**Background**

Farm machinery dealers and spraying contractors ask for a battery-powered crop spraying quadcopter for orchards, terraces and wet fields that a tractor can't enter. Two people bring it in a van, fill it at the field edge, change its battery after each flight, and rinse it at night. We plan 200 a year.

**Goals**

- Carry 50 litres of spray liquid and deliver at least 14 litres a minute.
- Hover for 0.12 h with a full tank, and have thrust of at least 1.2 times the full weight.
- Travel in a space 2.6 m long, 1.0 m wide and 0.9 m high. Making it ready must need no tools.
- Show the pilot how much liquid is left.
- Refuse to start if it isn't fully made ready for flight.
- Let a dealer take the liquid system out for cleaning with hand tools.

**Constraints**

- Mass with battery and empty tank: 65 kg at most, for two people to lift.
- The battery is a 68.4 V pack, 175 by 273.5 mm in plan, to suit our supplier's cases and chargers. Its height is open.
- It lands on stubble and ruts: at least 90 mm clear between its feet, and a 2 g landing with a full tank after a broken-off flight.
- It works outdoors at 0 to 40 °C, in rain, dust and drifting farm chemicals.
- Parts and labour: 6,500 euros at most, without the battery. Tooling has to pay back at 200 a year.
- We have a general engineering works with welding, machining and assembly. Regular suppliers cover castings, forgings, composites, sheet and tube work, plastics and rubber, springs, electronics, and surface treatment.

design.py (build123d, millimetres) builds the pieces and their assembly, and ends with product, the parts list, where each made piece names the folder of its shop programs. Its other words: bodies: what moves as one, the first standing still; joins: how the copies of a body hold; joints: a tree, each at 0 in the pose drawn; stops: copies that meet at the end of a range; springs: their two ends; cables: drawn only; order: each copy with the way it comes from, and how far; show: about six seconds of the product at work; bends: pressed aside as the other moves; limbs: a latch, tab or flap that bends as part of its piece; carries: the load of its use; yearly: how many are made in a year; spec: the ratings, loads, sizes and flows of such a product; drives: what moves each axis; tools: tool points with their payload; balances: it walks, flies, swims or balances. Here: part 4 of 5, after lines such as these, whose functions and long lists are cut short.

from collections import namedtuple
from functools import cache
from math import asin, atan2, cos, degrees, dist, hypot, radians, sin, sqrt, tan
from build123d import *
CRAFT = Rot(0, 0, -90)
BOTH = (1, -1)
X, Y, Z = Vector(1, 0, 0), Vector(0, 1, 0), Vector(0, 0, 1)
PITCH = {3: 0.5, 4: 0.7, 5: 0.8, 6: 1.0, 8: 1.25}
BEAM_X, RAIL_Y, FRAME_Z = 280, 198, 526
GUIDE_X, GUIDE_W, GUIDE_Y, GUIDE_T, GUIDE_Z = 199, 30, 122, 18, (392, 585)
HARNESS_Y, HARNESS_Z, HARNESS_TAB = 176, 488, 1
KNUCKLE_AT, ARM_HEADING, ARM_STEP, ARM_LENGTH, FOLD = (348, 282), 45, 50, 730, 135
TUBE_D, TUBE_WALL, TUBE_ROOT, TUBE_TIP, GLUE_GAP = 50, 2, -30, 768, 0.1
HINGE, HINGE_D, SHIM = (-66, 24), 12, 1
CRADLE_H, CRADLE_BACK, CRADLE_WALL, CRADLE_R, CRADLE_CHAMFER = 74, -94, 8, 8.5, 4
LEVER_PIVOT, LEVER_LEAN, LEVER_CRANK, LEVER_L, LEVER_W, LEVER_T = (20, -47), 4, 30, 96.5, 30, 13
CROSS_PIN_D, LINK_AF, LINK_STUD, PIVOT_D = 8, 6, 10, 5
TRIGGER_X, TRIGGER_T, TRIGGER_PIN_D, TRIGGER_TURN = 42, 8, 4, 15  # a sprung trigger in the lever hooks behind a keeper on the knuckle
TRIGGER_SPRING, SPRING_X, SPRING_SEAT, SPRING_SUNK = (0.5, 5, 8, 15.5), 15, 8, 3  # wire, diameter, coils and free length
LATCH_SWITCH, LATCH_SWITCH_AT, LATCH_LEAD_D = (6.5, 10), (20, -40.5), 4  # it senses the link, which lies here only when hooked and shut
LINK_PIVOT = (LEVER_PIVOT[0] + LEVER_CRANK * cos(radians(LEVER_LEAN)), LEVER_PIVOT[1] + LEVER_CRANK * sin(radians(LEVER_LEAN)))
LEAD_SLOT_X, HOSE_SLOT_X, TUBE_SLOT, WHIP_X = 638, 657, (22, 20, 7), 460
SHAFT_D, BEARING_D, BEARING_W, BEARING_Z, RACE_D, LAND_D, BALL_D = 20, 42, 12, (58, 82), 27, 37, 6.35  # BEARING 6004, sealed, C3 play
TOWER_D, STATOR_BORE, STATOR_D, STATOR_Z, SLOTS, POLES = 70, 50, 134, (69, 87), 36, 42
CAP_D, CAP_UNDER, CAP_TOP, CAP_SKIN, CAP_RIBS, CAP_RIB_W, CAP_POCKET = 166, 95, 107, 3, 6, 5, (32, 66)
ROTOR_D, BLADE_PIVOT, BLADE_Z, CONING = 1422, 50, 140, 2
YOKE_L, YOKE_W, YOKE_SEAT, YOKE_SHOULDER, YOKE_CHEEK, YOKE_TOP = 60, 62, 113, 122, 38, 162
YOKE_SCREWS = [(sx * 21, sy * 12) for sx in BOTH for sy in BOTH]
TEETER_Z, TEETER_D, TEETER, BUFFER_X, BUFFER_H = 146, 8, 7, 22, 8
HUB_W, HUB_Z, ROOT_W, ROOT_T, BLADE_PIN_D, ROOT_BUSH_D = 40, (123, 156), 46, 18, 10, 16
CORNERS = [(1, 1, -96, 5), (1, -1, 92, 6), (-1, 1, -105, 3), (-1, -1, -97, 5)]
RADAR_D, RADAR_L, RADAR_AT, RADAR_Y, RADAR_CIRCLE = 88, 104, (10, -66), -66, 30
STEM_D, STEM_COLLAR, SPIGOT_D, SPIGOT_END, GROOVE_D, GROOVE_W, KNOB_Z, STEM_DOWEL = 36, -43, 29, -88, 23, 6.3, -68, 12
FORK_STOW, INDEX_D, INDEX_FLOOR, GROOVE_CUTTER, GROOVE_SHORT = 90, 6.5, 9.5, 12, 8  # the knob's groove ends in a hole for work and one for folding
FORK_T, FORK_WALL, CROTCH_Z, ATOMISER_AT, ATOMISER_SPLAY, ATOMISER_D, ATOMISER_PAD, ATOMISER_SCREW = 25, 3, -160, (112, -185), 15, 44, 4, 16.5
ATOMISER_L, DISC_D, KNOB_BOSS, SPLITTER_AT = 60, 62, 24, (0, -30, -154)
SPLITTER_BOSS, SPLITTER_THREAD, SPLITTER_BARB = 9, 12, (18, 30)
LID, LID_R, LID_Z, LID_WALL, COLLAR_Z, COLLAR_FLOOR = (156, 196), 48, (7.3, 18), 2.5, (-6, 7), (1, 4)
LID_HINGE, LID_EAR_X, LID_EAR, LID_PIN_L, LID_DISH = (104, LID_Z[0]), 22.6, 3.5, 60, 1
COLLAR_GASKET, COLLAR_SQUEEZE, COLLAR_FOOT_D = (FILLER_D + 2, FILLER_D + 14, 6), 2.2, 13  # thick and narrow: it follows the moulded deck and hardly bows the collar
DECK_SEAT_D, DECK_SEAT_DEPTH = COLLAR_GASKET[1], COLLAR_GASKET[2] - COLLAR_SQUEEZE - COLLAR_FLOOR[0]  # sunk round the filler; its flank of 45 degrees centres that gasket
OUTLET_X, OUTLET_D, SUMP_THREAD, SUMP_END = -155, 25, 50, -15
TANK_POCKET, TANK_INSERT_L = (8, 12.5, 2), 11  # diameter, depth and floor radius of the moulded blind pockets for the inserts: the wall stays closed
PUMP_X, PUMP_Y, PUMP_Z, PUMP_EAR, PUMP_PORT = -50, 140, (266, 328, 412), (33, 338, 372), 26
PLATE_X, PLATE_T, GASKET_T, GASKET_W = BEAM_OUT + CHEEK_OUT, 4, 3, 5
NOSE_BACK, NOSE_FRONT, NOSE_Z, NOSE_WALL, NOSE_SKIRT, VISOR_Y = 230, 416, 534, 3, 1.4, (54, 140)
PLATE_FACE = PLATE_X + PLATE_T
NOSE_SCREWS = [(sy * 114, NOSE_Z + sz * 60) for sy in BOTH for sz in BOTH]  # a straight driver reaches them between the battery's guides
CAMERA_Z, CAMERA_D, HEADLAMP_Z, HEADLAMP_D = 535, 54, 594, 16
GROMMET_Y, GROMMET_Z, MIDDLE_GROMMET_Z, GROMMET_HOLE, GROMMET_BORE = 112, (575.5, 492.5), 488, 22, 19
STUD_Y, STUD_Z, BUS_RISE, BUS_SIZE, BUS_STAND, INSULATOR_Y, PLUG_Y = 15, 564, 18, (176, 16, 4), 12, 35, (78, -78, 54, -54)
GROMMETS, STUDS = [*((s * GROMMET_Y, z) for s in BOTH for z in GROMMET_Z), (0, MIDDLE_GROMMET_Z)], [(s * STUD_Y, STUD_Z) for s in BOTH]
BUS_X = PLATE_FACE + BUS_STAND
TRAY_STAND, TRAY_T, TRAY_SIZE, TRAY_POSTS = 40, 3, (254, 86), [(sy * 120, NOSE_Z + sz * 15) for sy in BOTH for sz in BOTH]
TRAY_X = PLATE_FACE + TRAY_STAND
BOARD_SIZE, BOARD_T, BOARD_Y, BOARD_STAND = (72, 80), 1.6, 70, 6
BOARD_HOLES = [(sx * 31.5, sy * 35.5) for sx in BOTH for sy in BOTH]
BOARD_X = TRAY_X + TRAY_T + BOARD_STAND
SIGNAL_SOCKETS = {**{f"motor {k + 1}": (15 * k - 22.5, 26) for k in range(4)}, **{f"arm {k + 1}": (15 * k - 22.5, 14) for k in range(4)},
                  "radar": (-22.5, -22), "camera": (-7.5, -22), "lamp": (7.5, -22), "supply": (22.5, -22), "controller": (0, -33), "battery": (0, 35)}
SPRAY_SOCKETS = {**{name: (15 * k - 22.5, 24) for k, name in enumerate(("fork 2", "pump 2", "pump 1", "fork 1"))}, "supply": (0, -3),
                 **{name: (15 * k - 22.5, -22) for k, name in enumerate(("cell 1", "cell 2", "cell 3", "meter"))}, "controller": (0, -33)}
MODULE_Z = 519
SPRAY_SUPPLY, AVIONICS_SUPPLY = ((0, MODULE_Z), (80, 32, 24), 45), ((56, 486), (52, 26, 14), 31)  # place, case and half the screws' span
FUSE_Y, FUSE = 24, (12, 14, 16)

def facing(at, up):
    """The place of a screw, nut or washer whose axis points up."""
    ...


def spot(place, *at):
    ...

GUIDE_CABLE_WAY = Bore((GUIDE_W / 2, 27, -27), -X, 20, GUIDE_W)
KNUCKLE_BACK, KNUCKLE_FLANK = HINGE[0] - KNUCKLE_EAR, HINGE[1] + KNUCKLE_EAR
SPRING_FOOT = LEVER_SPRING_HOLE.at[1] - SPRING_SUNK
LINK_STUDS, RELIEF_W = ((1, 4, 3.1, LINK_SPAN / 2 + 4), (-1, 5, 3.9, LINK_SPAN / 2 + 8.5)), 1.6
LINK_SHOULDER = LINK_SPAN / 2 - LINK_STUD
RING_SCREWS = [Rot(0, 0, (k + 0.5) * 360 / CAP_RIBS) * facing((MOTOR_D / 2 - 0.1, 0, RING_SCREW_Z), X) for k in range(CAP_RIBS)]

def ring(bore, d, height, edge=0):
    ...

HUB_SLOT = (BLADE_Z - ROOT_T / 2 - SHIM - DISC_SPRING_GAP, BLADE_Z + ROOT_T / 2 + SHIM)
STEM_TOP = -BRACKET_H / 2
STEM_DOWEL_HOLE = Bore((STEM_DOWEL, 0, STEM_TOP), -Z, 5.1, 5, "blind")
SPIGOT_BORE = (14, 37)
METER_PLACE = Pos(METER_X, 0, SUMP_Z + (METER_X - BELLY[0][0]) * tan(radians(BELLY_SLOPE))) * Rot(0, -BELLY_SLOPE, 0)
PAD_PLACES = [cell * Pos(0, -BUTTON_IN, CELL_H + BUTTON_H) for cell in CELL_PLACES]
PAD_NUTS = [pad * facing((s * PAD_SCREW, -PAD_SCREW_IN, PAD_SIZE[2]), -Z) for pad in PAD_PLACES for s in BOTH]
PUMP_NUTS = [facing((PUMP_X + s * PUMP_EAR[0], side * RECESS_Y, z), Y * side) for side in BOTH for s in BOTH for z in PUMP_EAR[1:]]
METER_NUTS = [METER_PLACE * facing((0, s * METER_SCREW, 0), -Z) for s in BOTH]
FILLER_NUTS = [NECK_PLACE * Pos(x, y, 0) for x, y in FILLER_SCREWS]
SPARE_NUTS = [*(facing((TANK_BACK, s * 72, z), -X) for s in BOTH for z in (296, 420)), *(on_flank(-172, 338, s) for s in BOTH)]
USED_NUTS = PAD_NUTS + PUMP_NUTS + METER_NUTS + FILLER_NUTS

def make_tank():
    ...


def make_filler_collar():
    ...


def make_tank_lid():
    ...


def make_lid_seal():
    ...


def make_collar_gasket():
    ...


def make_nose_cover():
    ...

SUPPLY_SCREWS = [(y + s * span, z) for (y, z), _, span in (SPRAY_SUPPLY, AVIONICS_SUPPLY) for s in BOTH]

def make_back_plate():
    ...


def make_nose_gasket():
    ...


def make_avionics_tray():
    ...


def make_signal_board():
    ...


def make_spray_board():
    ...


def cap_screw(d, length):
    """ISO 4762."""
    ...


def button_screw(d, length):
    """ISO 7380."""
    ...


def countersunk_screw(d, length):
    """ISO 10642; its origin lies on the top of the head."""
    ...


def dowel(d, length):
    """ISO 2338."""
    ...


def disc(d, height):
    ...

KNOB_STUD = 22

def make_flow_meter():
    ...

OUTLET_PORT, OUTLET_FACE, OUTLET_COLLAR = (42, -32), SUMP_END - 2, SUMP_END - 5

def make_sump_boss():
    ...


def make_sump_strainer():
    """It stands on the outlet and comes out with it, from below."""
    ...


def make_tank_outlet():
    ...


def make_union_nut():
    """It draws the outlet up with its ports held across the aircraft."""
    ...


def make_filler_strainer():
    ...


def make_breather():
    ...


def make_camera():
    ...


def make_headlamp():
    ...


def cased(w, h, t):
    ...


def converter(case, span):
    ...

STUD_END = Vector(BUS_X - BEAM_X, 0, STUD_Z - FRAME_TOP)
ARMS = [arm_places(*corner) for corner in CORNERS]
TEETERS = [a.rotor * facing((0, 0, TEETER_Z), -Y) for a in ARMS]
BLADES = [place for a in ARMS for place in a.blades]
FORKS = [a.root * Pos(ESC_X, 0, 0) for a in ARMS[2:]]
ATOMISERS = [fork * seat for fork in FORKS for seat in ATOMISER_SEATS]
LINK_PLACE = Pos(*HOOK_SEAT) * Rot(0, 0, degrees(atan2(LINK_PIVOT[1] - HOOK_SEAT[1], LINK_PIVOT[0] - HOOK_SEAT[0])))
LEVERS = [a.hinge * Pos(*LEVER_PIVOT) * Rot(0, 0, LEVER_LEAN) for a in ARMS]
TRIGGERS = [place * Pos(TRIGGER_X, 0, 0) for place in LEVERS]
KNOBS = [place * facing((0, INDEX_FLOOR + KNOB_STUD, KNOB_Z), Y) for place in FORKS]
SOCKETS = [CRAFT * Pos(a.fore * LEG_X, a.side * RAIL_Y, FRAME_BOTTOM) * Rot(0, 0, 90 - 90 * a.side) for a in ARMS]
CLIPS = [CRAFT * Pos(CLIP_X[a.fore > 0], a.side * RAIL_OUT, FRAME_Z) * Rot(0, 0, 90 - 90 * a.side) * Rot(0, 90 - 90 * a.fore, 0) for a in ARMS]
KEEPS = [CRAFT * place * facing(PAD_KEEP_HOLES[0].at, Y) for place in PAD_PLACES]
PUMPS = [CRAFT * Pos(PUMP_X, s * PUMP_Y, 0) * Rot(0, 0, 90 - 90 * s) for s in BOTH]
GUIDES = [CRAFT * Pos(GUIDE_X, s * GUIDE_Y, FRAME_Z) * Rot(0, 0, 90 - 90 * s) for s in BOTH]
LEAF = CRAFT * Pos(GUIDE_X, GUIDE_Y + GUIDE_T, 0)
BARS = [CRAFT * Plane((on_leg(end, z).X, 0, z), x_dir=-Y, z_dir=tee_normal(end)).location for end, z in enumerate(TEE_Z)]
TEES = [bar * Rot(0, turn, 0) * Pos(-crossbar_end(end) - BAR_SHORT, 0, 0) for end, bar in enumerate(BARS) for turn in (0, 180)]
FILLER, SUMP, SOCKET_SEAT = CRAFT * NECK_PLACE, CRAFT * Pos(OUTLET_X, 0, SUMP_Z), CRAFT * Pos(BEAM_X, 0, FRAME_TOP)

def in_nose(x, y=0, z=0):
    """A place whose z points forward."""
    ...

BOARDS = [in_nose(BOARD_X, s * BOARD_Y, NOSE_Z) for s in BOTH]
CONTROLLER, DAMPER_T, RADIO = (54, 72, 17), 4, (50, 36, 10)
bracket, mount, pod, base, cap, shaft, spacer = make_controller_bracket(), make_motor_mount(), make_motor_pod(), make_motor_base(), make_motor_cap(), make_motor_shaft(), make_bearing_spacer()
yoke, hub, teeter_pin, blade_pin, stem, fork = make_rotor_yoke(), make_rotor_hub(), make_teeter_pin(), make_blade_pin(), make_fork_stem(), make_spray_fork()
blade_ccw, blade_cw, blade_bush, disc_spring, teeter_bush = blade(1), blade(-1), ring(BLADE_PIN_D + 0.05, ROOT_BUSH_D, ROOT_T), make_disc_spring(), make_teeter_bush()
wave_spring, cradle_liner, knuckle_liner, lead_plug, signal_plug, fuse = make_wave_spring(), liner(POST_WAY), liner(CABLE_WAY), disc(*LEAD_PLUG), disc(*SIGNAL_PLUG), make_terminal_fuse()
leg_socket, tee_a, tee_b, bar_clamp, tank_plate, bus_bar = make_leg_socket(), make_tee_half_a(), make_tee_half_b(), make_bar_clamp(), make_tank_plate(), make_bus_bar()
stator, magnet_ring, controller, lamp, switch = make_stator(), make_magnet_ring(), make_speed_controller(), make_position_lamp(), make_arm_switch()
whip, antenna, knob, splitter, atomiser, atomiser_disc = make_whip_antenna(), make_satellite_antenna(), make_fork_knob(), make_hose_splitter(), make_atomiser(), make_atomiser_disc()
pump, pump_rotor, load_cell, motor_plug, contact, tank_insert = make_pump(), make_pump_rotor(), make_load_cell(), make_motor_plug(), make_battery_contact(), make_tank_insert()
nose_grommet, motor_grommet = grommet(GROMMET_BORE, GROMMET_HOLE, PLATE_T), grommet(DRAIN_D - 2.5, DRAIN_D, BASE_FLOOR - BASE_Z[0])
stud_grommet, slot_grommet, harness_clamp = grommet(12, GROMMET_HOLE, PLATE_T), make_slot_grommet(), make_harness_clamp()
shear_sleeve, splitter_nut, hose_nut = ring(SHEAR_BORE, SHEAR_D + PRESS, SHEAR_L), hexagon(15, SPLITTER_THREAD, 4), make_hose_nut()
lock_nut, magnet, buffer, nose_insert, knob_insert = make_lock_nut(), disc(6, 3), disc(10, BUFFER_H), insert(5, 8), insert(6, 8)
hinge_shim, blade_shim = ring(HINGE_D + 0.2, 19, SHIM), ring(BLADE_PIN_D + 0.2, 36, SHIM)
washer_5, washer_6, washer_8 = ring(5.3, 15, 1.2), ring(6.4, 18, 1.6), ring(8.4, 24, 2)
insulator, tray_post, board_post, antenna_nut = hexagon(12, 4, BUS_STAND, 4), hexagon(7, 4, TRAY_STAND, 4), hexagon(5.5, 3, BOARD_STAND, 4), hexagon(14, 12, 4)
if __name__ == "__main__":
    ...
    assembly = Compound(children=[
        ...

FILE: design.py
        *[a.rotor * Pos(0, 0, BEARING_Z[0] + BEARING_W) * spacer for a in ARMS],  # Bearing spacer
        *[a.rotor * magnet_ring for a in ARMS],  # Motor rotor
        *[a.rotor * cap for a in ARMS],  # Motor cap
        *[a.rotor * place * countersunk_screw(3, 8) for a in ARMS for place in RING_SCREWS],  # Ring screw, thread lock
        *[a.rotor * shaft for a in ARMS],  # Motor shaft
        *[a.rotor * facing((0, 0, BEARING_Z[0]), -Z) * washer_8 for a in ARMS],  # Shaft washer
        *[a.rotor * facing((0, 0, BEARING_Z[0] - 2), -Z) * button_screw(8, 16) for a in ARMS],  # Shaft screw, thread lock
        *[a.rotor * yoke for a in ARMS],  # Rotor yoke
        *[a.rotor * Pos(x, y, YOKE_SEAT) * cap_screw(6, 16) for a in ARMS for x, y in YOKE_SCREWS],  # Yoke screw, thread lock
        *[a.rotor * Pos(s * BUFFER_X, 0, YOKE_SEAT) * buffer for a in ARMS for s in BOTH],  # Teeter buffer
        *[place * Pos(0, 0, YOKE_W / 2) * teeter_pin for place in TEETERS],  # Teeter pin
        *[place * facing((0, 0, -YOKE_W / 2), -Z) * washer_5 for place in TEETERS],  # Teeter end washer
        *[place * facing((0, 0, -YOKE_W / 2 - 1.2), -Z) * button_screw(5, 12) for place in TEETERS],  # Teeter screw, thread lock
        *[a.hub * hub for a in ARMS],  # Rotor hub
        *[a.hub * facing((0, s * HUB_W / 2, TEETER_Z), Y * s) * teeter_bush for a in ARMS for s in BOTH],  # Teeter bush
        *[place * blade_ccw for a in ARMS if a.hand > 0 for place in a.blades],  # Blade CCW
        *[place * blade_cw for a in ARMS if a.hand < 0 for place in a.blades],  # Blade CW
        *[place * Pos(0, 0, -ROOT_T / 2) * blade_bush for place in BLADES],  # Blade bush
        *[place * Pos(0, 0, ROOT_T / 2) * blade_shim for place in BLADES],  # Friction washer
        *[place * Pos(0, 0, -ROOT_T / 2 - SHIM) * blade_shim for place in BLADES],  # Pressure washer
        *[place * Pos(0, 0, HUB_SLOT[0] - BLADE_Z) * disc_spring for place in BLADES],  # Disc spring
        *[place * Pos(0, 0, HUB_Z[1] - BLADE_Z) * blade_pin for place in BLADES],  # Blade pin
        *[place * facing((0, 0, HUB_Z[0] - BLADE_Z), -Z) * washer_6 for place in BLADES],  # Hub end washer
        *[place * facing((0, 0, HUB_Z[0] - BLADE_Z - 1.6), -Z) * button_screw(6, 12) for place in BLADES],  # Hub screw, thread lock

        *[a.root * Pos(WHIP_X, 0, -TUBE_D / 2) * whip for a in ARMS[2:]],  # Whip antenna
        *[place * stem for place in FORKS],  # Fork stem
        *[place * Pos(STEM_DOWEL, 0, STEM_TOP - STEM_DOWEL_HOLE.depth) * dowel(PIVOT_D, 10) for place in FORKS],  # Stem dowel
        *[place * facing((0, 0, SPIGOT_END + SPIGOT_BORE[1]), -Z) * cap_screw(6, 25) for place in FORKS],  # Stem screw, thread lock
        *[place * fork for place in FORKS],  # Spray fork
        *[place * facing((0, KNOB_BOSS, KNOB_Z), Y) * knob_insert for place in FORKS],  # Knob insert
        *[place * knob for place in KNOBS],  # Fork knob
        *[place * Pos(*SPLITTER_AT) * splitter for place in FORKS],  # Hose splitter
        *[place * Pos(*SPLITTER_AT) * Pos(0, 0, 6) * splitter_nut for place in FORKS],  # Splitter nut
        *[place * Pos(*SPLITTER_AT) * hose_nut for place in FORKS],  # Hose nut
        *[place * atomiser for place in ATOMISERS],  # Atomiser
        *[place * atomiser_disc for place in ATOMISERS],  # Atomiser disc
        *[place * Pos(0, s * ATOMISER_SCREW, ATOMISER_PAD) * cap_screw(3, 10) for place in ATOMISERS for s in BOTH],  # Atomiser screw

        CRAFT * make_tank(),  # Tank-1
        *[CRAFT * place * tank_insert for place in USED_NUTS + SPARE_NUTS],  # Tank insert
        *[CRAFT * place * tank_plate for place in PAD_PLACES],  # Tank plate
        *[place * cap_screw(5, 35) for place in KEEPS],  # Keep screw, thread lock
        *[CRAFT * place * Pos(0, 0, grip) * button_screw(5, 12) for nuts, grip in ((PAD_NUTS, 3), (PUMP_NUTS + METER_NUTS + FILLER_NUTS, 4)) for place in nuts],  # Tank screw, thread lock
        *[place * pump for place in PUMPS],  # Pump
        *[place * pump_rotor for place in PUMPS],  # Pump shaft
        CRAFT * METER_PLACE * make_flow_meter(),  # Flow meter-1
        SUMP * make_sump_boss(),  # Sump boss-1
        SUMP * make_sump_strainer(),  # Sump strainer-1
        SUMP * Pos(0, 0, OUTLET_FACE - 0.2) * ring(32, 46, 2.4),  # Outlet gasket-1
        SUMP * make_tank_outlet(),  # Tank outlet-1
        SUMP * make_union_nut(),  # Union nut-1
        FILLER * Pos(0, 0, -DECK_SEAT_DEPTH - COLLAR_SQUEEZE / 2) * make_collar_gasket(),  # Collar gasket-1
        FILLER * make_filler_collar(),  # Filler collar-1
        FILLER * make_filler_strainer(),  # Filler strainer-1
        FILLER * make_tank_lid(),  # Tank lid-1
        FILLER * Pos(0, 0, COLLAR_FLOOR[1]) * make_lid_seal(),  # Lid seal-1
        FILLER * Pos(0, 0, LID_Z[1] - LID_DISH) * make_breather(),  # Breather-1
        FILLER * facing((-LID_PIN_L / 2, *LID_HINGE), X) * disc(4, LID_PIN_L),  # Lid pin-1

        in_nose(PLATE_X) * make_back_plate(),  # Back plate-1
        *[in_nose(PLATE_X, y, z) * nose_grommet for y, z in GROMMETS],  # Grommet
        *[in_nose(PLATE_X, y, z) * stud_grommet for y, z in STUDS],  # Stud grommet
        *[in_nose(PLATE_FACE, sy * INSULATOR_Y, STUD_Z + sz * BUS_RISE) * insulator for sy in BOTH for sz in BOTH],  # Bus insulator
        *[in_nose(BUS_X, 0, STUD_Z) * Rot(0, 0, turn) * bus_bar for turn in (0, 180)],  # Bus bar
        *[in_nose(BUS_X + BUS_SIZE[2], sy * INSULATOR_Y, STUD_Z + sz * BUS_RISE) * button_screw(4, 10) for sy in BOTH for sz in BOTH],  # Bus screw
        *[in_nose(BUS_X + BUS_SIZE[2], s * STUD_Y, STUD_Z) * button_screw(6, 12) for s in BOTH],  # Terminal screw
        *[in_nose(BUS_X + BUS_SIZE[2], y, STUD_Z) * motor_plug for y in PLUG_Y],  # Motor plug
        *[in_nose(BUS_X + BUS_SIZE[2] + 3, y, STUD_Z + s * BUS_RISE) * button_screw(4, 8) for y in PLUG_Y for s in BOTH],  # Plug screw
        in_nose(BUS_X + BUS_SIZE[2], -FUSE_Y, STUD_Z + BUS_RISE) * fuse,  # Spray fuse-1
        in_nose(BUS_X + BUS_SIZE[2], FUSE_Y, STUD_Z + BUS_RISE) * fuse,  # Avionics fuse-1
        *[in_nose(BUS_X + BUS_SIZE[2] + grip, s * FUSE_Y, STUD_Z + pole * BUS_RISE) * button_screw(4, 8) for s in BOTH for pole, grip in ((1, 3), (-1, 0))],  # Feed screw
        in_nose(PLATE_FACE, *SPRAY_SUPPLY[0]) * converter(*SPRAY_SUPPLY[1:]),  # Power module-1
        in_nose(PLATE_FACE, *AVIONICS_SUPPLY[0]) * converter(*AVIONICS_SUPPLY[1:]),  # Avionics supply-1
        *[in_nose(PLATE_FACE + 3, y, z) * button_screw(4, 8) for y, z in SUPPLY_SCREWS],  # Module screw, thread lock
        *[in_nose(PLATE_FACE, y, z) * tray_post for y, z in TRAY_POSTS],  # Tray standoff
        in_nose(TRAY_X, 0, NOSE_Z) * make_avionics_tray(),  # Avionics tray-1
        *[in_nose(TRAY_X + TRAY_T, y, z) * button_screw(4, 10) for y, z in TRAY_POSTS],  # Tray screw
        *[place * Pos(x, y, -BOARD_STAND) * board_post for place in BOARDS for x, y in BOARD_HOLES],  # Board standoff
        BOARDS[0] * make_signal_board(),  # Signal board-1
        BOARDS[1] * make_spray_board(),  # Spray board-1
        *[place * Pos(x, y, BOARD_T) * button_screw(3, 6) for place in BOARDS for x, y in BOARD_HOLES],  # Board screw
        in_nose(TRAY_X + TRAY_T, 0, NOSE_Z) * cased(*CONTROLLER[:2], DAMPER_T),  # Damping pad-1
        in_nose(TRAY_X + TRAY_T + DAMPER_T, 0, NOSE_Z) * cased(*CONTROLLER),  # Flight controller-1
        in_nose(TRAY_X - RADIO[2], 0, MODULE_Z) * cased(*RADIO),  # Radio-1
        in_nose(PLATE_FACE) * make_nose_gasket(),  # Nose gasket-1
        CRAFT * make_nose_cover(),  # Nose cover-1
        *[CRAFT * facing((PLATE_FACE, y, z), -X) * nose_insert for y, z in NOSE_SCREWS],  # Nose insert
        *[CRAFT * facing((PLATE_X, y, z), -X) * button_screw(5, 10) for y, z in NOSE_SCREWS],  # Nose screw
        in_nose(NOSE_FRONT, 0, CAMERA_Z) * make_camera(),  # Camera-1
        in_nose(NOSE_FRONT, 0, HEADLAMP_Z) * make_headlamp(),  # Headlamp-1
    ])


# ---------------------------------------------------------------- pieces

def thread(d, start, end, male=False, pitch=None):
    return {"male": male, "d": d, "pitch": pitch or PITCH[d], "from": list(start), "to": list(end)}


def made(material, finish, *names, **more):
    return {name: {"folder": name.lower().replace(" ", "_"), "material": material, "finish": finish, **more} for name in names}


def bought(what, *names, **more):
    return {name: {"bought": what, **more} for name in names}


def unit(what, material, finish, grams, *names, **more):
    return bought(what, *names, material=material, finish=finish, grams=grams, **more)


ANODISED, BLACK, STAINLESS, RUBBER = "#1d1d1f anodised", "#1b1b1c plastic", "stainless steel", "black rubber"
PIN_STEEL = "alloy steel 42CrMo4"  # bought quenched and tempered
MOTOR = "frameless brushless outrunner motor 134 x 18, 45 rpm/V, 70 V 4 kW, sensorless"
ATOMISER = "centrifugal atomiser with brushless motor and driver, 24 V 150 W"
PUMP = "diaphragm pump with brushless motor and driver, 24 V 80 W, 8 L/min"
BATTERY_CONNECTOR = "battery connector, two 350 A blades with M6 terminal studs and four data pins"
BLADE = "folding propeller blade 56 inch, solid carbon-filled nylon with a steel bush, in pairs balanced to 0.5 g"
OUTLET = "tank outlet with two hose nuts and a union nut M50 x 2"
PIECES = {
    **made("aluminium 6061-T6", ANODISED, "Side rail", "Cross beam", "Corner post A", "Corner post B", "Leg socket", "Front crossbar", "Rear crossbar", "Motor mount", "Motor base", "Motor cap", "Rotor yoke", "Fork stem", "Tank plate"),
    **made("aluminium 6063-T6", ANODISED, "Landing hoop left", "Landing hoop right", "Controller bracket"),
    **made("aluminium 7075-T6", ANODISED, "Hinge cradle", "Arm knuckle", "Rotor hub"),
    **made("aluminium 7075-T6", "#55585c anodised", "Latch lever"),
    **made("stainless steel 304", STAINLESS, "Latch trigger", "Trigger spring"),
    **made("stainless spring steel 301", STAINLESS, "Battery catch"),
    **made("aluminium 5052-H32", ANODISED, "Radar hanger", "Bar clamp", "Perforated bracket", "Back plate", "Avionics tray"),
    **made("stainless steel 303", STAINLESS, "Motor shaft", "Bearing spacer"),
    **made(PIN_STEEL, "nickel", "Hinge pin", "Teeter pin", "Blade pin"),
    **made(PIN_STEEL, "nickel", "Cross pin", threads=[thread(4, X * CROSS_PIN_D / 2, X * -CROSS_PIN_D / 2)]),
    **made(PIN_STEEL, "nickel", "Hook pin", threads=[thread(5, X * CROSS_PIN_D / 2, X * -CROSS_PIN_D / 2)]),
    **made(PIN_STEEL, "nickel", "Latch link", threads=[thread(d, (0, 0, s * (LINK_SHOULDER + RELIEF_W)), (0, 0, s * end), True) for s, d, _, end in LINK_STUDS]),
    **made("copper", "tin", "Bus bar"),
    **made("PA6-GF30", BLACK, "Arm clip", "Tee half A", "Tee half B", "Spray fork"),
    **made("PA6", BLACK, "Filler collar", "Tank lid"),
    **made("ASA", "#6c7078 plastic", "Motor pod"),
    **made("acetal (POM)", BLACK, "Battery guide"),
    **made("HDPE", "#e4e2dc plastic", "Tank"),
    **made("ASA", BLACK, "Corner cover left", "Corner cover right"),
    **made("ASA", "#a3a49f plastic", "Nose cover"),
    **made("foam", RUBBER, "Nose gasket", "Collar gasket", "Lid seal"),
    **made("FR4", "green plastic", "Signal board", "Spray board"),

    # Every thread in metal that has no lock nut is set with medium thread lock.
    **bought("ISO4762 M3x10", "Atomiser screw", finish=STAINLESS),
    **bought("ISO4762 M4x16", "Hanger screw", "Bracket clamp screw", "Controller screw", finish=STAINLESS),
    **bought("ISO4762 M4x40", "Clip screw", "Tee screw", finish=STAINLESS),
    **bought("ISO4762 M4x65", "Deck screw", finish=STAINLESS),
    **bought("ISO4762 M5x16", "Mount clamp screw", "Motor screw, thread lock", finish=STAINLESS),
    **bought("ISO4762 M5x35", "Keep screw, thread lock", finish=STAINLESS),
    **bought("ISO4762 M5x40", "Guide screw, thread lock", "Leg screw", finish=STAINLESS),
    **bought("ISO4762 M5x45", "Rail screw", "Rear beam screw", finish=STAINLESS),
    **bought("ISO4762 M5x50", "Front beam screw", finish=STAINLESS),
    **bought("ISO4762 M6x16", "Yoke screw, thread lock", finish=STAINLESS),
    **bought("ISO4762 M6x20", "Cradle screw", finish="zinc steel"),  # class 10.9
    **bought("ISO4762 M6x25", "Stem screw, thread lock", finish=STAINLESS),
    **bought("ISO4762 M6x65", "Socket screw", finish=STAINLESS),
    **bought("ISO7380 M3x6", "Board screw", finish=STAINLESS),
    **bought("ISO7380 M4x6", "Collar screw", finish=STAINLESS),
    **bought("ISO7380 M4x8", "Plug screw", "Feed screw", "Module screw, thread lock", "Mount locating screw", finish=STAINLESS),
    **bought("ISO7380 M4x10", "Cover screw", "Bracket screw", "Pod screw", "Bus screw", "Tray screw", "Catch screw", "Bracket locating screw", finish=STAINLESS),
    **bought("ISO7380 M4x16", "Radar screw", finish=STAINLESS),
    **bought("ISO7380 M5x10", "Nose screw", finish=STAINLESS),
    **bought("ISO7380 M5x12", "Teeter screw, thread lock", "Tank screw, thread lock", finish=STAINLESS),
    **bought("ISO7380 M6x12", "Hinge screw, thread lock", "Hub screw, thread lock", "Terminal screw", finish=STAINLESS),
    **bought("ISO7380 M8x16", "Shaft screw, thread lock", finish=STAINLESS),
    **bought("ISO10511 M4", "Clip nut", "Deck nut", "Tee nut", finish=STAINLESS),
    **bought("ISO10642 M3x8", "Ring screw, thread lock", finish="blackened steel"),
    **bought("ISO4035 M5", "Link nut", finish=STAINLESS),
    **bought("ISO2338 4x30", "Trigger pin", finish=STAINLESS),
    **bought("ISO2338 5x10", "Lever dowel", "Stem dowel", "Stator dowel", finish=STAINLESS),
    **bought("ISO2338 6x35", "Keeper pin", finish=STAINLESS),
    **unit("hinge pin 4 x 60, knurled at one end", "stainless steel 303", STAINLESS, 6, "Lid pin"),
    **bought("INSERT M5x8", "Nose insert"),
    **bought("INSERT M6x8", "Knob insert"),
    **bought("MAGNET 6x3", "Switch magnet"),
    **bought("BEARING 6004", "Bearing inner ring", "Bearing outer ring"),
    **unit("large washer ISO 7093 M5", "stainless steel 304", STAINLESS, 1.5, "Teeter end washer"),
    **unit("large washer ISO 7093 M6", "stainless steel 304", STAINLESS, 2.8, "Hinge end washer", "Hub end washer"),
    **unit("large washer ISO 7093 M8", "stainless steel 304", STAINLESS, 6, "Shaft washer"),
    **unit("acetal thrust washer 12 x 19 x 1", "acetal (POM)", BLACK, 0.3, "Hinge washer"),
    **unit("flanged plain bush 8 x 10 x 9.5, PTFE-lined bronze", "phosphor bronze", "bronze", 2.8, "Teeter bush"),
    **unit("shim washer 10 x 36 x 1", "stainless steel 304", STAINLESS, 7.4, "Pressure washer"),
    **unit("disc spring 22.5 x 11.2 x 0.6, DIN 2093 C", "stainless spring steel 301", STAINLESS, 1.4, "Disc spring", flexible=True),
    **unit("wave washer 35 x 41 x 0.5 for bearing 6004, four waves, 3 mm free, 150 N at 2 mm", "stainless spring steel 301", STAINLESS, 1.4, "Wave washer", flexible=True),
    **unit("acetal thrust washer 10 x 36 x 1", "acetal (POM)", "white plastic", 1.3, "Friction washer"),
    **unit("spring dowel sleeve 7 x 38 for M5", "stainless spring steel 301", STAINLESS, 5, "Rail sleeve", "Beam sleeve"),  # slit and 7.3 when free; drawn as fitted
    **unit("round spacer 4.3 x 6 x 28", "aluminium 6061-T6", "aluminium", 1, "Clip spacer"),
    **unit("round spacer 4.3 x 6 x 48", "aluminium 6061-T6", "aluminium", 1.8, "Deck spacer"),
    **unit("round spacer 6.3 x 8 x 48", "stainless steel 304", STAINLESS, 7.2, "Socket spacer"),
    **unit("rubber grommet 11.5 x 14 x 2.5", "rubber EPDM", RUBBER, 0.6, "Motor grommet"),
    **unit("heat-set insert M5 x 11 for polyethylene, barbed and knurled", "stainless steel 316", STAINLESS, 2.9, "Tank insert", threads=[thread(5, (0, 0, 0), (0, 0, -TANK_INSERT_L))]),
    **unit("nylon cable bush 22 x 25 x 8", "PA6", BLACK, 1.5, "Cradle liner"),
    **unit("nylon cable bush 27 x 30 x 8", "PA6", BLACK, 1.8, "Knuckle liner"),
    **unit("rubber grommet 19 x 22 x 4", "rubber EPDM", RUBBER, 1.5, "Grommet"),  # filled with silicone round the leads
    **unit("rubber grommet 12 x 22 x 4", "rubber EPDM", RUBBER, 3, "Stud grommet"),
    **unit("oval rubber grommet 22 x 20 x 2", "rubber EPDM", RUBBER, 0.8, "Lead grommet", "Hose grommet"),
    **unit("nylon cable clamp 22 mm for M4", "PA6", BLACK, 2, "Harness clamp"),
    **unit("standoff insulator M4 x 12", "PBT-GF30 V0", "red plastic", 4, "Bus insulator", threads=[thread(4, (0, 0, 0), (0, 0, -4), True), thread(4, (0, 0, BUS_STAND), (0, 0, BUS_STAND - 10))]),
    **unit("hexagon standoff M4 x 40, male and female", "aluminium 6061-T6", "aluminium", 4.5, "Tray standoff", threads=[thread(4, (0, 0, 0), (0, 0, -4), True), thread(4, (0, 0, TRAY_STAND), (0, 0, TRAY_STAND - 10))]),
    **unit("hexagon standoff M3 x 6, male and female", "stainless steel 303", STAINLESS, 1, "Board standoff", threads=[thread(3, (0, 0, 0), (0, 0, -4), True), thread(3, (0, 0, BOARD_STAND), (0, 0, 0.5))]),
    **unit("roll-wrapped carbon fibre tube 50 x 46, ground, cut and drilled by its maker", "carbon fibre", "#222224 plastic", 370, "Front left arm tube", "Front right arm tube", "Rear left arm tube", "Rear right arm tube"),
    **unit("self-adhesive rubber tape, wound on", "rubber EPDM", "#cfcac2 plastic", 18, "Foot wrap front left", "Foot wrap front right", "Foot wrap rear left", "Foot wrap rear right"),
    **unit(MOTOR, "electrical steel M270-35A", "copper", 1150, "Motor stator"),
    **unit(MOTOR, "steel C45", "blackened steel", 560, "Motor rotor"),
    **unit(BLADE, "PA6-GF30", "#2a2826 plastic", 300, "Blade CCW", "Blade CW"),
    **unit(BLADE, "stainless steel 420", STAINLESS, 17, "Blade bush"),
    **unit("sealed single-pole plug, locking, 200 A peak", "PA6 V0", BLACK, 7, "Lead plug"),
    **unit("sealed signal plug, four pins, keyed and locking", "PA6 V0", BLACK, 3, "Signal plug"),
    **unit("inductive switch 6.5 x 10, 2 mm range, 5 V", "stainless steel 303", STAINLESS, 3, "Latch switch"),
    **unit("potted brushless speed controller, 18S 80 V, 200 A peak, CAN", "aluminium A380", ANODISED, 420, "Speed controller"),
    **unit("position lamp, LED 12 V 2 W", "PC", "#15161a plastic", 6, "Position lamp"),
    **unit("Hall switch M8, 5 V", "PBT-GF30", BLACK, 3, "Arm switch", threads=[thread(8, (0, 0, 0), (0, 0, 0.2 - CRADLE_WALL), True)]),
    **unit("self-adhesive rubber buffer 10 x 8", "rubber EPDM", RUBBER, 0.7, "Teeter buffer"),
    **unit("whip antenna 2.4 GHz", "TPU", BLACK, 8, "Whip antenna"),
    **unit("helical RTK antenna with M12 stud", "ASA", "#2c2d30 plastic", 45, "Satellite antenna", threads=[thread(12, (0, 0, 0), (0, 0, -9), True, 1)]),
    **unit("panel nut M12 x 1", "stainless steel 303", STAINLESS, 2, "Antenna nut", threads=[thread(12, (0, 0, 0), (0, 0, 4), pitch=1)]),
    **unit("star knob screw M6 x 22 with a nylon locking patch", "stainless steel 304", BLACK, 12, "Fork knob", threads=[thread(6, (0, 0, 0), (0, 0, -KNOB_STUD), True)]),
    **unit("bulkhead Y piece with hose nuts and an anti-drip valve, 0.3 bar", "acetal (POM)", BLACK, 7, "Hose splitter", threads=[thread(SPLITTER_THREAD, Z * 3, Z * SPLITTER_BARB[0], True, 1)]),
    **unit("bulkhead nut M12 x 1", "acetal (POM)", BLACK, 0.5, "Splitter nut", threads=[thread(SPLITTER_THREAD, (0, 0, 0), (0, 0, 4), pitch=1)]),
    **unit("coned hose nut M12 x 1", "acetal (POM)", BLACK, 2.4, "Hose nut", threads=[thread(SPLITTER_THREAD, Z * (SPLITTER_BARB[0] - 6), Z * (SPLITTER_BARB[0] + 3), pitch=1)]),
    **unit(ATOMISER, "PP-GF30", BLACK, 130, "Atomiser", threads=[thread(3, (0, s * ATOMISER_SCREW, 0), (0, s * ATOMISER_SCREW, -8)) for s in BOTH]),
    **unit(ATOMISER, "PP-GF30", BLACK, 55, "Atomiser disc"),
    **unit(PUMP, "PP-GF30", BLACK, 480, "Pump"),
    **unit(PUMP, "stainless steel 420", STAINLESS, 180, "Pump shaft"),
    **unit("twin flow meter, 12 V, CAN", "PP-GF30", BLACK, 160, "Flow meter"),
    **unit("spin-weld tank fitting M50 x 2", "HDPE", BLACK, 26, "Sump boss", threads=[thread(SUMP_THREAD, Z * -3, Z * SUMP_END, True, 2)]),
    **unit("thimble strainer 20 x 53", "PP", BLACK, 4, "Sump strainer"),
    **unit(OUTLET, "PP", BLACK, 50, "Tank outlet"),
    **unit(OUTLET, "PP", BLACK, 18, "Union nut", threads=[thread(SUMP_THREAD, Z * -5, Z * OUTLET_COLLAR, pitch=2)]),
    **unit("flat gasket 32 x 46", "rubber FKM", RUBBER, 4, "Outlet gasket"),
    **unit("mesh filler basket 100 mm", "PP", "grey plastic", 25, "Filler strainer"),
    **unit("snap-in rubber breather valve 12 mm", "rubber EPDM", RUBBER, 1, "Breather"),
    **unit("load cell 100 kg with a steel load pin, 12 V, CAN", "aluminium 6061-T6", ANODISED, 85, "Load cell"),
    **unit("rotating terrain and obstacle radar, 12 V 12 W, CAN", "ASA", "#8d929b plastic", 420, "Radar",
           threads=[thread(4, p, p + Z * 8) for p in (Vector(RADAR_CIRCLE, 0, 0).rotate(Axis.Z, 45 + 90 * k) for k in range(4))]),
    **unit("dome camera, 12 V 3 W", "PC", "#0c0c0e plastic", 70, "Camera"),
    **unit("headlamp, LED 12 V 3 W", "PC", "#0c0c0e plastic", 8, "Headlamp"),
    **unit("flight controller with dual RTK receiver, 12 V 6 W", "aluminium 6061-T6", ANODISED, 110, "Flight controller"),
    **unit("self-adhesive damping foam 4 mm", "foam", RUBBER, 3, "Damping pad"),
    **unit("data link radio 2.4 GHz, 12 V 4 W", "aluminium 6061-T6", "aluminium", 35, "Radio"),
    **unit("DC-DC converter, 80 V in, 24 V 40 A out, current limited", "aluminium 6061-T6", "aluminium", 160, "Power module"),
    **unit("DC-DC converter, 80 V in, 12 V 5 A out", "aluminium 6061-T6", "aluminium", 45, "Avionics supply"),
    **unit("bolt-on terminal fuse 20 A, 80 V DC", "PA6 V0", BLACK, 8, "Spray fuse"),
    **unit("bolt-on terminal fuse 3 A, 80 V DC", "PA6 V0", BLACK, 8, "Avionics fuse"),
    **unit("keyed two-pole power plug and socket, 200 A", "PA6 V0", "#e8741a plastic", 40, "Motor plug"),
    **unit(BATTERY_CONNECTOR, "PBT-GF30 V0", BLACK, 90, "Battery socket"),
    **unit(BATTERY_CONNECTOR, "copper", "copper", 65, "Battery contact", threads=[thread(6, STUD_END, STUD_END - X * 12)]),
    # Built to order: the catalogue pack of this plan is 330 high, and the bay is open for it. Its contacts float 1 mm, so that guides and catch alone carry it
    **unit("lithium polymer battery pack in a hard case, 18S 68.4 V 30 Ah, keyed, with switch, protection and thermistor", "PC-ABS V0", "#3a3b3e plastic", 13000, "Battery"),
}


# ---------------------------------------------------------------- bodies, joints and order of assembly

def of(name, index, each=1):
    """The copies of a piece that belong to the index-th arm, fork or other set."""
    return [f"{name}-{index * each + k + 1}" for k in range(each)]


def every(name, count):
    return of(name, 0, count)


def way(place, direction):
    return spot(place, *direction) - place.position


def put(copies, place, direction, travel=80):
    return {"put": [copies] if isinstance(copies, str) else copies, "from": way(place, direction), "travel": travel}


def group(name, first, *steps):
    return {"group": name, "steps": [{"put": [first]}, *steps]}


def hinge(name, on, place, direction, **more):
    return {"name": name, "type": "hinge", "on": on, "moves": name, "at": place.position, "axis": way(place, direction), **more}


NAMES = ["front left", "front right", "rear left", "rear right"]
TUBES = [f"{name.capitalize()} arm tube-1" for name in NAMES]
BLADE_COPIES = [of(f"Blade {sense}", i // 2, 2) for i, sense in enumerate(("CCW", "CW", "CW", "CCW"))]
HOOPS = ["Landing hoop left-1", "Landing hoop right-1"]
LEVER_OPEN, LINK_OPEN, BLADE_FOLD, KNOB_OUT, LID_OPEN, CATCH_BEND, CLIP_BEND, LEAF_BEND = 45, 85, 90, 900, 180, 6.5, 8.5, 5
bodies, joints, joins, stops, drives, springs, bends = {"frame": []}, [], [], [], [], [], []

order = [
    {"put": ["Cross beam-1"]},
    put("Corner post A-1", CRAFT, Y), put("Corner post B-1", CRAFT, -Y), put(every("Side rail", 2), CRAFT, -X),
    group("rear end", "Cross beam-2", put("Corner post A-2", CRAFT, Y), put("Corner post B-2", CRAFT, -Y), put(of("Beam sleeve", 1, 8), CRAFT, -X), put(every("Rear beam screw", 8), CRAFT, -X)),
    put("@rear end", CRAFT, -X),
    *(put(of(name, i, 4), CRAFT, Y * a.side) for i, a in enumerate(ARMS) for name in ("Rail sleeve", "Rail screw")),
    put(of("Beam sleeve", 0, 8), CRAFT, X), put("Back plate-1", CRAFT, X), put(every("Front beam screw", 8), CRAFT, X), put(every("Grommet", len(GROMMETS)) + every("Stud grommet", 2), CRAFT, X),
    put(every("Socket spacer", 8), CRAFT, -Z), put(every("Leg socket", 4), CRAFT, -Z), put(every("Socket screw", 8), CRAFT, Z), put(HOOPS, CRAFT, -Z),
    *(put(of("Leg screw", i), place, Y) for i, place in enumerate(SOCKETS)),
    {"put": [f"Foot wrap {name}-1" for name in NAMES], "in_place": "wound"},
    group("sensor bar", "Front crossbar-1", put("Radar hanger-1", CRAFT, -Y, 200), put(every("Bar clamp", 2), CRAFT, Y, 200), put(every("Hanger screw", 3), CRAFT, X),
          put("Radar-1", CRAFT, -Z, 120), put(every("Radar screw", 4), CRAFT, -Y), put("Perforated bracket-1", CRAFT, X), put(every("Bracket screw", 4), CRAFT, X)),
]
for end, bar in enumerate(("@sensor bar", "Rear crossbar-1")):
    a_halves, b_halves = of("Tee half A", end, 2), of("Tee half B", end, 2)
    order += [put([b_halves[0], a_halves[1]], BARS[end], -Z, 40), put(bar, BARS[end], Z, 60), put([a_halves[0], b_halves[1]], BARS[end], Z, 40)]
for i, place in enumerate(TEES):
    order += [put(of("Tee screw", i, 3), place, Z, 50), put(of("Tee nut", i, 3), place, -Z, 20)]
    joins.append([f"Foot wrap {NAMES[i]}-1", HOOPS[i % 2], "glue"])
joins += [[copy, f"Corner post {'AB'[i % 2]}-{i // 2 + 1}", "press"] for i in range(4) for name in ("Rail sleeve", "Beam sleeve") for copy in of(name, i, 4)]
joins += [[copy, "Front crossbar-1", "clamp"] for copy in ("Radar hanger-1", *every("Bar clamp", 2))]
order.append(put(every("Clip spacer", 8), CRAFT, Y))
for i, place in enumerate(CLIPS):
    order += [put(of("Arm clip", i), place, Y), put(of("Clip screw", i, 2), place, Y), put(of("Clip nut", i, 2), place, -Y, 20)]
order += [
    put(every("Deck spacer", 8), CRAFT, Z), put(every("Load cell", 3), CRAFT, Z), put(["Battery socket-1", *every("Battery contact", 2)], CRAFT, -X),
    put(every("Deck screw", 8), CRAFT, Z), put(every("Harness clamp", 2), CRAFT, -Z, 20), *(put(of("Deck nut", i, 2), CRAFT, -Z, 20) for i in range(4)),
    *(step for i, place in enumerate(GUIDES) for step in (put(of("Battery guide", i), place, -Y), put(of("Guide screw, thread lock", i, 2), place, -Y))),
    put("Battery catch-1", LEAF, Y, 20), put(every("Catch screw", 2), LEAF, Y, 20),
    *(put(every(name, count), CRAFT, X) for name, count in (("Power module", 1), ("Avionics supply", 1), ("Module screw, thread lock", 4), ("Bus insulator", 4), ("Bus bar", 2), ("Bus screw", 4),
                                                          ("Terminal screw", 2), ("Spray fuse", 1), ("Avionics fuse", 1), ("Feed screw", 4), ("Motor plug", 4), ("Plug screw", 8), ("Tray standoff", 4))),
    group("avionics", "Avionics tray-1", put(every("Board standoff", 8), CRAFT, X), put(["Signal board-1", "Spray board-1"], CRAFT, X), put(every("Board screw", 8), CRAFT, X),
          put("Damping pad-1", CRAFT, X), put("Flight controller-1", CRAFT, X), put("Radio-1", CRAFT, -X)),
    put("@avionics", CRAFT, X), put(every("Tray screw", 4), CRAFT, X),
]

# The covers go on last, when the leads of arms and tank are plugged in.
closing = [
    put("Nose gasket-1", CRAFT, X),
    group("nose", "Nose cover-1", put(every("Nose insert", 4), CRAFT, -X), {"put": ["Headlamp-1"], "path": [way(CRAFT, X * -30), Z * -60, way(CRAFT, X * -170)]}, put("Camera-1", CRAFT, -X, 180)),
    put("@nose", CRAFT, X, 150), put(every("Nose screw", 4), CRAFT, -X),
]
joins += [["Damping pad-1", "Avionics tray-1", "glue"], ["Flight controller-1", "Damping pad-1", "glue"], ["Radio-1", "Avionics tray-1", "glue"],
          ["Nose gasket-1", "Back plate-1", "glue"], ["Camera-1", "Nose cover-1", "glue"], ["Headlamp-1", "Nose cover-1", "glue"], *([copy, "Nose cover-1", "press"] for copy in every("Nose insert", 4))]  # the inserts are melted in
for i, side in enumerate(("left", "right")):
    closing += [group(f"{side} cover", f"Corner cover {side}-1", put(of("Satellite antenna", i), CRAFT, Z), put(of("Antenna nut", i), CRAFT, -Z)),
                put(f"@{side} cover", CRAFT, Z), put(of("Cover screw", i, 2), CRAFT, Z)]

STOW_BLADES = {f"{name} blade {k + 1}": s * BOTH[corner[2] > 0] * BLADE_FOLD for name, corner in zip(NAMES, CORNERS) for k, s in enumerate(BOTH)}
open_latches, fold_arms = [], []
for i, (name, a, tube, blades) in enumerate(zip(NAMES, ARMS, TUBES, BLADE_COPIES)):
    one = lambda piece: f"{piece}-{i + 1}"
    arm, latch, trigger, link, rotor, teeter = (f"{name} {part}" for part in ("arm", "latch", "trigger", "link", "rotor", "teeter"))
    outer, inner, cross_pins, buffers = of("Bearing outer ring", i, 2), of("Bearing inner ring", i, 2), [one("Cross pin"), one("Hook pin")], of("Teeter buffer", i, 2)
    bushes, plugs, ring_screws = of("Teeter bush", i, 2), [*of("Lead plug", i, 2), one("Signal plug")], of("Ring screw, thread lock", i, CAP_RIBS)
    bodies[arm] = [tube, *outer, *plugs, *map(one, ("Arm knuckle", "Knuckle liner", "Keeper pin", "Latch switch", "Switch magnet", "Controller bracket", "Bracket locating screw", "Lead grommet", "Speed controller")),
                   *map(one, ("Motor mount", "Mount locating screw", "Motor pod", "Position lamp", "Motor base", "Motor grommet", "Motor stator", "Stator dowel", "Wave washer")),
                   *(c for piece, each in (("Collar screw", 2), ("Lever dowel", 2), ("Bracket clamp screw", 2), ("Controller screw", 4), ("Mount clamp screw", 2), ("Pod screw", 2), ("Motor screw, thread lock", 4)) for c in of(piece, i, each))]
    bodies[latch], bodies[trigger], bodies[link] = [*map(one, ("Latch lever", "Trigger pin", "Trigger spring"))], [one("Latch trigger")], [one("Latch link"), one("Link nut"), *cross_pins]
    bodies[rotor] = [*map(one, ("Motor rotor", "Motor cap", "Motor shaft", "Bearing spacer", "Shaft washer", "Shaft screw, thread lock", "Rotor yoke", "Teeter pin", "Teeter end washer", "Teeter screw, thread lock")),
                     *inner, *buffers, *of("Yoke screw, thread lock", i, 4), *ring_screws]
    bodies[teeter] = [one("Rotor hub"), *bushes, *(c for piece in ("Friction washer", "Pressure washer", "Disc spring", "Blade pin", "Hub end washer", "Hub screw, thread lock") for c in of(piece, i, 2))]

    open_latches.append({trigger: TRIGGER_TURN, link: LINK_OPEN, latch: LEVER_OPEN})
    fold_arms.append({arm: FOLD})
    first = {**open_latches[i - 2], **fold_arms[i - 2], f"{name} knob": KNOB_OUT, f"{name} fork": FORK_STOW} if a.fore < 0 else {}
    lean = CORNERS[i][3]
    joints += [
        hinge(arm, "frame", a.hinge * Pos(*HINGE), Z, range=[0, FOLD], after={**first, **STOW_BLADES, **open_latches[i], f"{name} clip": CLIP_BEND}, holds_by=[cross_pins[1], one("Hinge cradle")]),
        hinge(latch, arm, a.hinge * Pos(*LEVER_PIVOT), -Z, range=[0, LEVER_OPEN], after={trigger: TRIGGER_TURN, link: LINK_OPEN}, holds_by=[one("Latch trigger"), one("Keeper pin")]),
        hinge(trigger, latch, TRIGGERS[i], -Z, range=[0, TRIGGER_TURN]),
        hinge(link, latch, a.hinge * Pos(*LINK_PIVOT), Z, slack=True),
        hinge(rotor, arm, a.motor * Pos(0, 0, STATOR_Z[0]), Z * a.hand),
        hinge(teeter, rotor, TEETERS[i], Z, range=[-TEETER - lean, TEETER - lean], holds_by="load"),
    ]
    springs.append({"copy": one("Trigger spring"), "from": [latch, spot(TRIGGERS[i], SPRING_X, SPRING_FOOT, 0)], "to": [trigger, spot(TRIGGERS[i], SPRING_X, SPRING_SEAT, 0)]})
    bends += [[copy, one("Rotor hub")] for copy in buffers]
    stops += [{"joint": arm, "at": 0, "between": [one("Arm knuckle"), one("Hinge cradle")]}, {"joint": arm, "at": FOLD, "between": [tube, one("Arm clip")]},
              *({"joint": latch, "at": at, "between": [one("Latch lever"), one("Arm knuckle")]} for at in (0, LEVER_OPEN)),
              *({"joint": trigger, "at": at, "between": [one("Latch trigger"), one("Latch lever")]} for at in (0, TRIGGER_TURN)),
              *({"joint": teeter, "at": s * TEETER - lean, "between": [one("Rotor hub"), one("Rotor yoke")]} for s in BOTH)]
    drives.append({"joint": rotor, "by": [one("Motor stator"), one("Motor rotor")], "rated": 18, "peak": 36.2, "speed": 2433 * 6})
    joins += [[tube, one("Arm knuckle"), "glue"], [one("Switch magnet"), one("Arm knuckle"), "glue"], [one("Controller bracket"), tube, "clamp"], [one("Motor mount"), tube, "clamp"],
              [one("Position lamp"), one("Motor pod"), "glue"], [one("Motor stator"), one("Motor base"), "glue"], [one("Motor rotor"), one("Motor cap"), "press"], [one("Motor shaft"), one("Motor cap"), "press"],
              [outer[0], one("Motor base"), "press"], *([copy, one("Motor shaft"), "press"] for copy in inner), *([copy, one("Rotor yoke"), "glue"] for copy in buffers),
              *([copy, one("Arm knuckle"), "press"] for copy in (*of("Lever dowel", i, 2), one("Keeper pin"), one("Knuckle liner"))), [one("Cradle liner"), one("Hinge cradle"), "press"],
              [one("Latch switch"), one("Arm knuckle"), "glue"], [one("Trigger pin"), one("Latch lever"), "press"], [one("Stator dowel"), one("Motor base"), "press"],
              *([copy, one("Rotor hub"), "press"] for copy in bushes), *([copy, one("Speed controller"), "press"] for copy in plugs)]
    blade_steps = [put(copy, a.hub, Y * s) for s, copy in zip(BOTH, bushes)]
    for k, (copy, place) in enumerate(zip(blades, a.blades)):
        fold, own = f"{name} blade {k + 1}", lambda piece: f"{piece}-{2 * i + k + 1}"
        bodies[fold] = [copy, own("Blade bush")]
        joints.append(hinge(fold, teeter, place, Z, range=[-BLADE_FOLD, BLADE_FOLD], holds_by=[own("Friction washer"), copy]))
        blade_steps += [put(bodies[fold], place, X), *(put(own(piece), place, Y) for piece in ("Friction washer", "Pressure washer", "Disc spring")),
                        put(own("Blade pin"), place, Z), put(own("Hub end washer"), place, -Z), put(own("Hub screw, thread lock"), place, -Z)]

    order += [
        put(one("Hinge cradle"), a.hinge, X), put(of("Cradle screw", i, 4), a.hinge, X, 120), put(one("Cradle liner"), a.hinge, X, 120), put(one("Arm switch"), a.hinge, -Y, 15),
        group(arm, one("Arm knuckle"), put(one("Switch magnet"), a.hinge, -Y), put(one("Knuckle liner"), a.hinge, -X), put(one("Keeper pin"), a.hinge, X),
              put(tube, a.root, X, 100), *(put(copy, a.root, Z * s) for s, copy in zip(BOTH, of("Collar screw", i, 2))), put(one("Latch switch"), a.hinge, -Y),
              put(one("Controller bracket"), a.root, X, 260), put(one("Bracket locating screw"), a.root, -Z), put(of("Bracket clamp screw", i, 2), a.root, Z), put(one("Lead grommet"), a.hinge, -Y)),
        put(f"@{arm}", a.root, X, 100), put(of("Hinge washer", i, 2), a.hinge, Y, 25), put(one("Hinge pin"), a.root, Z, 90), put(one("Hinge end washer"), a.root, -Z, 20), put(one("Hinge screw, thread lock"), a.root, -Z, 20),
        group(f"{name} controller", one("Speed controller"), put(plugs, a.hinge, Y)), put(f"@{name} controller", a.hinge, -Y), put(of("Controller screw", i, 4), a.hinge, -Y),
        group(latch, one("Latch lever"), put(one("Trigger spring"), LEVERS[i], Y), put(one("Latch trigger"), LEVERS[i], -X), put(one("Trigger pin"), a.root, Z),
              put(cross_pins[0], a.root, Z)),
        {"put": [f"@{latch}"], "path": [way(a.hinge, X * 3), way(a.hinge, Y * -40)]},
        *(put(copy, a.hinge, Z * s, 40) for s, copy in zip(BOTH, of("Lever dowel", i, 2))),
        group(link, one("Latch link"), *(put(one(piece), a.hinge * LINK_PLACE, -X) for piece in ("Hook pin", "Link nut"))),
        {"put": [f"@{link}"], "path": [way(a.hinge * LINK_PLACE, X * -12), way(a.hinge, Y * -40)]},
        group(f"{name} bell", one("Motor cap"), put(one("Motor shaft"), a.motor, Z), put(one("Motor rotor"), a.motor, -Z), *(put(copy, a.rotor * place, Z, 20) for copy, place in zip(ring_screws, RING_SCREWS)),
              put(one("Rotor yoke"), a.motor, Z), put(of("Yoke screw, thread lock", i, 4), a.motor, Z), put(buffers, a.motor, Z)),
        group(f"{name} motor", one("Motor base"), put(one("Motor grommet"), a.motor, -Z), put([outer[0], inner[0]], a.motor, -Z), put([one("Bearing spacer"), one("Wave washer"), one("Stator dowel")], a.motor, Z),
              put([outer[1], inner[1]], a.motor, Z), put(one("Motor stator"), a.motor, Z),
              put(f"@{name} bell", a.motor, Z), put(one("Shaft washer"), a.motor, -Z), put(one("Shaft screw, thread lock"), a.motor, -Z), put(one("Motor mount"), a.motor, -Z), put(of("Motor screw, thread lock", i, 4), a.motor, -Z, 100)),
        put(f"@{name} motor", a.root, X, 100), put(one("Mount locating screw"), a.motor, Y), put(of("Mount clamp screw", i, 2), a.motor, Y),
        group(f"{name} pod", one("Motor pod"), put(one("Position lamp"), a.motor, -X, 120)),
        put(f"@{name} pod", a.root, X, 140), *(put(copy, a.motor, Y * s) for s, copy in zip(BOTH, of("Pod screw", i, 2))),
        group(f"{name} propeller", one("Rotor hub"), *blade_steps),
        put(f"@{name} propeller", a.motor, Z), put(one("Teeter pin"), TEETERS[i], Z), put(one("Teeter end washer"), TEETERS[i], -Z), put(one("Teeter screw, thread lock"), TEETERS[i], -Z),
    ]

for i, (name, place) in enumerate(zip(NAMES[2:], FORKS)):
    one = lambda piece: f"{piece}-{i + 1}"
    fork, knob = f"{name} fork", f"{name} knob"
    bodies[f"{name} arm"] += map(one, ("Fork stem", "Stem dowel", "Stem screw, thread lock", "Whip antenna", "Hose grommet"))
    bodies[fork] = [*map(one, ("Spray fork", "Knob insert", "Hose splitter", "Splitter nut", "Hose nut")), *of("Atomiser", i, 2), *of("Atomiser screw", i, 4)]
    bodies[knob] = [one("Fork knob")]
    joints += [hinge(fork, f"{name} arm", place * Pos(0, 0, KNOB_Z), Z, range=[0, FORK_STOW], after={knob: KNOB_OUT}, holds_by=[one("Fork knob"), one("Fork stem")]),
               {**hinge(knob, fork, KNOBS[i], Z), "type": "screw", "pitch": PITCH[6], "range": [0, 360 * (KNOB_BOSS - INDEX_FLOOR + 0.5) / PITCH[6]], "comes_out": True}]
    stops += [{"joint": fork, "at": at, "between": [one("Fork knob"), one("Fork stem")]} for at in (0, FORK_STOW)]
    joins.append([one("Knob insert"), one("Spray fork"), "press"])  # knurled and melted in
    joins += [[one("Stem dowel"), one("Fork stem"), "glue"], [one("Whip antenna"), TUBES[2 + i], "glue"]]
    fork_steps = []
    for k in (2 * i, 2 * i + 1):
        pair, spinner = [f"Atomiser-{k + 1}", f"Atomiser disc-{k + 1}"], f"atomiser {k + 1}"
        bodies[spinner] = pair[1:]
        joints.append(hinge(spinner, fork, ATOMISERS[k] * Pos(0, 0, -50), Z))
        drives.append({"joint": spinner, "by": pair, "rated": 0.09, "peak": 0.1, "speed": 12000 * 6})
        fork_steps += [put(pair, ATOMISERS[k], -Z), put(of("Atomiser screw", k, 2), ATOMISERS[k], Z, 40)]
    order += [put([one("Whip antenna"), one("Hose grommet")], place, -Z), group(f"{name} stem", one("Fork stem"), put(one("Stem dowel"), place, Z)),
              put(f"@{name} stem", place, -Z), put(one("Stem screw, thread lock"), place, -Z),
              group(fork, one("Spray fork"), put(one("Knob insert"), place, Y), put(one("Hose splitter"), place, -Z), put(one("Splitter nut"), place, Z, 30), put(one("Hose nut"), place, Z, 30), *fork_steps),
              put(f"@{fork}", place, -Z), put(one("Fork knob"), place, Y)]

TANK_NUTS = [CRAFT * place for place in USED_NUTS + SPARE_NUTS]
for i, place in enumerate(PUMPS):
    bodies[f"pump {i + 1}"] = of("Pump shaft", i)
    joints.append(hinge(f"pump {i + 1}", "frame", place * Pos(0, 0, PUMP_Z[1]), Z))
    drives.append({"joint": f"pump {i + 1}", "by": [f"Pump-{i + 1}", f"Pump shaft-{i + 1}"], "rated": 0.18, "peak": 0.4, "speed": 3500 * 6})
bodies["lid"], bodies["battery"] = ["Tank lid-1", "Breather-1"], ["Battery-1"]
joints += [hinge("lid", "frame", FILLER * Pos(0, *LID_HINGE), -X, range=[0, LID_OPEN], after={"lid catch": CATCH_BEND}),
           {"name": "battery", "type": "slide", "on": "frame", "moves": "battery", "at": spot(CRAFT, GUIDE_X, 0, FRAME_Z), "axis": Z, "range": [0, 180], "comes_out": True,
            "after": {"battery catch": LEAF_BEND}, "holds_by": "hand"}]  # it is lifted by its handle, and sinks back on its guides
stops += [{"joint": "lid", "at": LID_OPEN, "between": ["Tank lid-1", "Filler collar-1"]}, {"joint": "battery", "at": 0, "between": ["Battery-1", "Battery guide-1"]}]
joins += [[copy, "Tank-1", "press"] for copy in every("Tank insert", len(TANK_NUTS))]  # pressed in hot
joins += [["Sump boss-1", "Tank-1", "weld"], *([f"Tank plate-{k}", f"Load cell-{k}", "rests"] for k in (1, 2, 3)),
          ["Filler strainer-1", "Filler collar-1", "rests"], ["Lid pin-1", "Filler collar-1", "press"], ["Lid seal-1", "Filler collar-1", "glue"], ["Breather-1", "Tank lid-1", "snap"]]
order += [
    group("lid", "Tank lid-1", put("Breather-1", FILLER, Z)),
    group("tank", "Tank-1", *(put(of("Tank insert", k), place, Z, 20) for k, place in enumerate(TANK_NUTS)),
          *(put(copies, SUMP, -Z) for copies in ("Sump boss-1", "Sump strainer-1", "Outlet gasket-1", ["Tank outlet-1", "Union nut-1"])), put(every("Tank plate", 3), CRAFT, -Z, 20),
          *(put([f"Pump-{i + 1}", f"Pump shaft-{i + 1}"], place, Y) for i, place in enumerate(PUMPS)), put("Flow meter-1", CRAFT * METER_PLACE, -Z),
          put("Collar gasket-1", FILLER, Z), put("Filler collar-1", FILLER, Z), *(put(of("Tank screw, thread lock", k), place, Z, 20) for k, place in enumerate(TANK_NUTS[:len(USED_NUTS)])),
          put("Lid seal-1", FILLER, Z), put("Filler strainer-1", FILLER, Z), put("@lid", FILLER, Z), put("Lid pin-1", FILLER, X)),
    put("@tank", CRAFT, Z, 600), *(put(of("Keep screw, thread lock", k), place, Z, 40) for k, place in enumerate(KEEPS)), *closing, put("Battery-1", CRAFT, Z, 320),
]


# ---------------------------------------------------------------- cables and hoses

def cable(d, finish, *runs, bundle=0):
    """Runs (body, place, corners) laid end to end; every corner becomes a bend of a little over three diameters, its own or its bundle's. A run marked "coil" passes through its points."""
    corners = [(body, spot(place, *p), coil) for body, place, points, *coil in runs for p in points]
    ways = [(b[1] - a[1]).normalized() for a, b in zip(corners, corners[1:])]
    through = [[*corners[0][:2], ways[0]]]
    for (body, p, coil), before, after in zip(corners[1:], ways, ways[1:]):
        reach = 0 if coil else 3.1 * max(d, bundle) * tan(radians(before.get_angle(after) / 2))
        through += [[body, p - before * reach, before], [body, p + after * reach, after]] if reach > 1 else [[body, p, (before + after).normalized() if coil else after]]
    return {"d": d, "finish": finish, "through": [*through, [*corners[-1][:2], ways[-1]]]}


# Four loose turns in the tube give the 71 mm that the folded hinge draws out, and spring back when it is opened.
SLACK = [Vector(520 - 30 * k, 0, -11).rotate(Axis.X, 90 * k) for k in range(17)]
# The latch switch sits inboard of those turns, so its lead has a loose bight of its own, up the tube and back
LATCH_BIGHT = [(LATCH_SWITCH_AT[0], -18, 0), (80, 12, 12), (80, -6, 18)]


def in_post(y):
    """The x of a lead in the corner post, where the bundle swings wide of the liner."""
    return BEAM_X - max(y + 2, -1)


def through_arm(i, y, z, tip):
    """From the arm's tip along the tube, and about (y, z) through knuckle, cradle and corner post. The bundle takes half a twist, which brings the hose to the outside of the fold."""
    a, arm = ARMS[i], f"{NAMES[i]} arm"
    turn = y + (in_post(y) - KNUCKLE_AT[0]) / cos(radians(ARM_HEADING))
    handed = lambda points: [(u, a.hand * v, w) for u, v, w in points]
    coil = [p - Vector(0, y, z).rotate(Axis.X, 180 * k / (len(SLACK) - 1)) for k, p in enumerate(SLACK) if p.X < tip[-1][0] - 40]
    return ((arm, a.root, handed(tip)), (arm, a.root, handed(coil), "coil"),
            (arm, a.root, handed([(TUBE_ROOT + 10, y, z), (KNUCKLE_BACK + 10, y, z)])), ("frame", a.root, handed([(turn, y, z)])))


def aboard(side, *points):
    return "frame", CRAFT, [(x, side * y, z) for x, y, z in points]


def along_rail(y, z):
    """From behind the tank past its flank, through the battery guide and into the lower grommet."""
    rail, low, guide_y, guide_z = HARNESS_Z + z, GROMMET_Z[1] + z, GUIDE_Y + GUIDE_CABLE_WAY.at[1] + y, FRAME_Z + GUIDE_CABLE_WAY.at[2] + z
    return [(-226, 168 + y, rail - 8), (-150, HARNESS_Y + y, rail), (90, HARNESS_Y + y, rail), (160, guide_y, guide_z), (222, guide_y, guide_z), (256, guide_y, low), (BEAM_X + 6, GROMMET_Y + y, low)]


def to_nose(i, y, z, spread):
    """From the corner post to the grommet, which it passes spread off the middle."""
    a, (dy, dz) = ARMS[i], spread
    if a.fore > 0:
        return aboard(a.side, (in_post(y), GROMMET_Y + dy, GROMMET_Z[0] + dz))
    return aboard(a.side, (-in_post(y), 140, FRAME_Z - ARM_STEP + z), *along_rail(dy, dz))


LOOM_X = BOARD_X + 21


def to_board(board, socket, pole=0):
    x, y = (SIGNAL_SOCKETS, SPRAY_SOCKETS)[board][socket]
    return "frame", BOARDS[board], [(x, y + pole, LOOM_X - BOARD_X), (x, y + pole, BOARD_T)]


def round_tray(side, y, z):
    """From a grommet forward over the tray's upper or lower edge."""
    edge = NOSE_Z + (51 if z > NOSE_Z else -53)
    return aboard(side, (PLATE_FACE + 8, y, z), (TRAY_X - 12, y, edge), (LOOM_X - 2, y, edge))
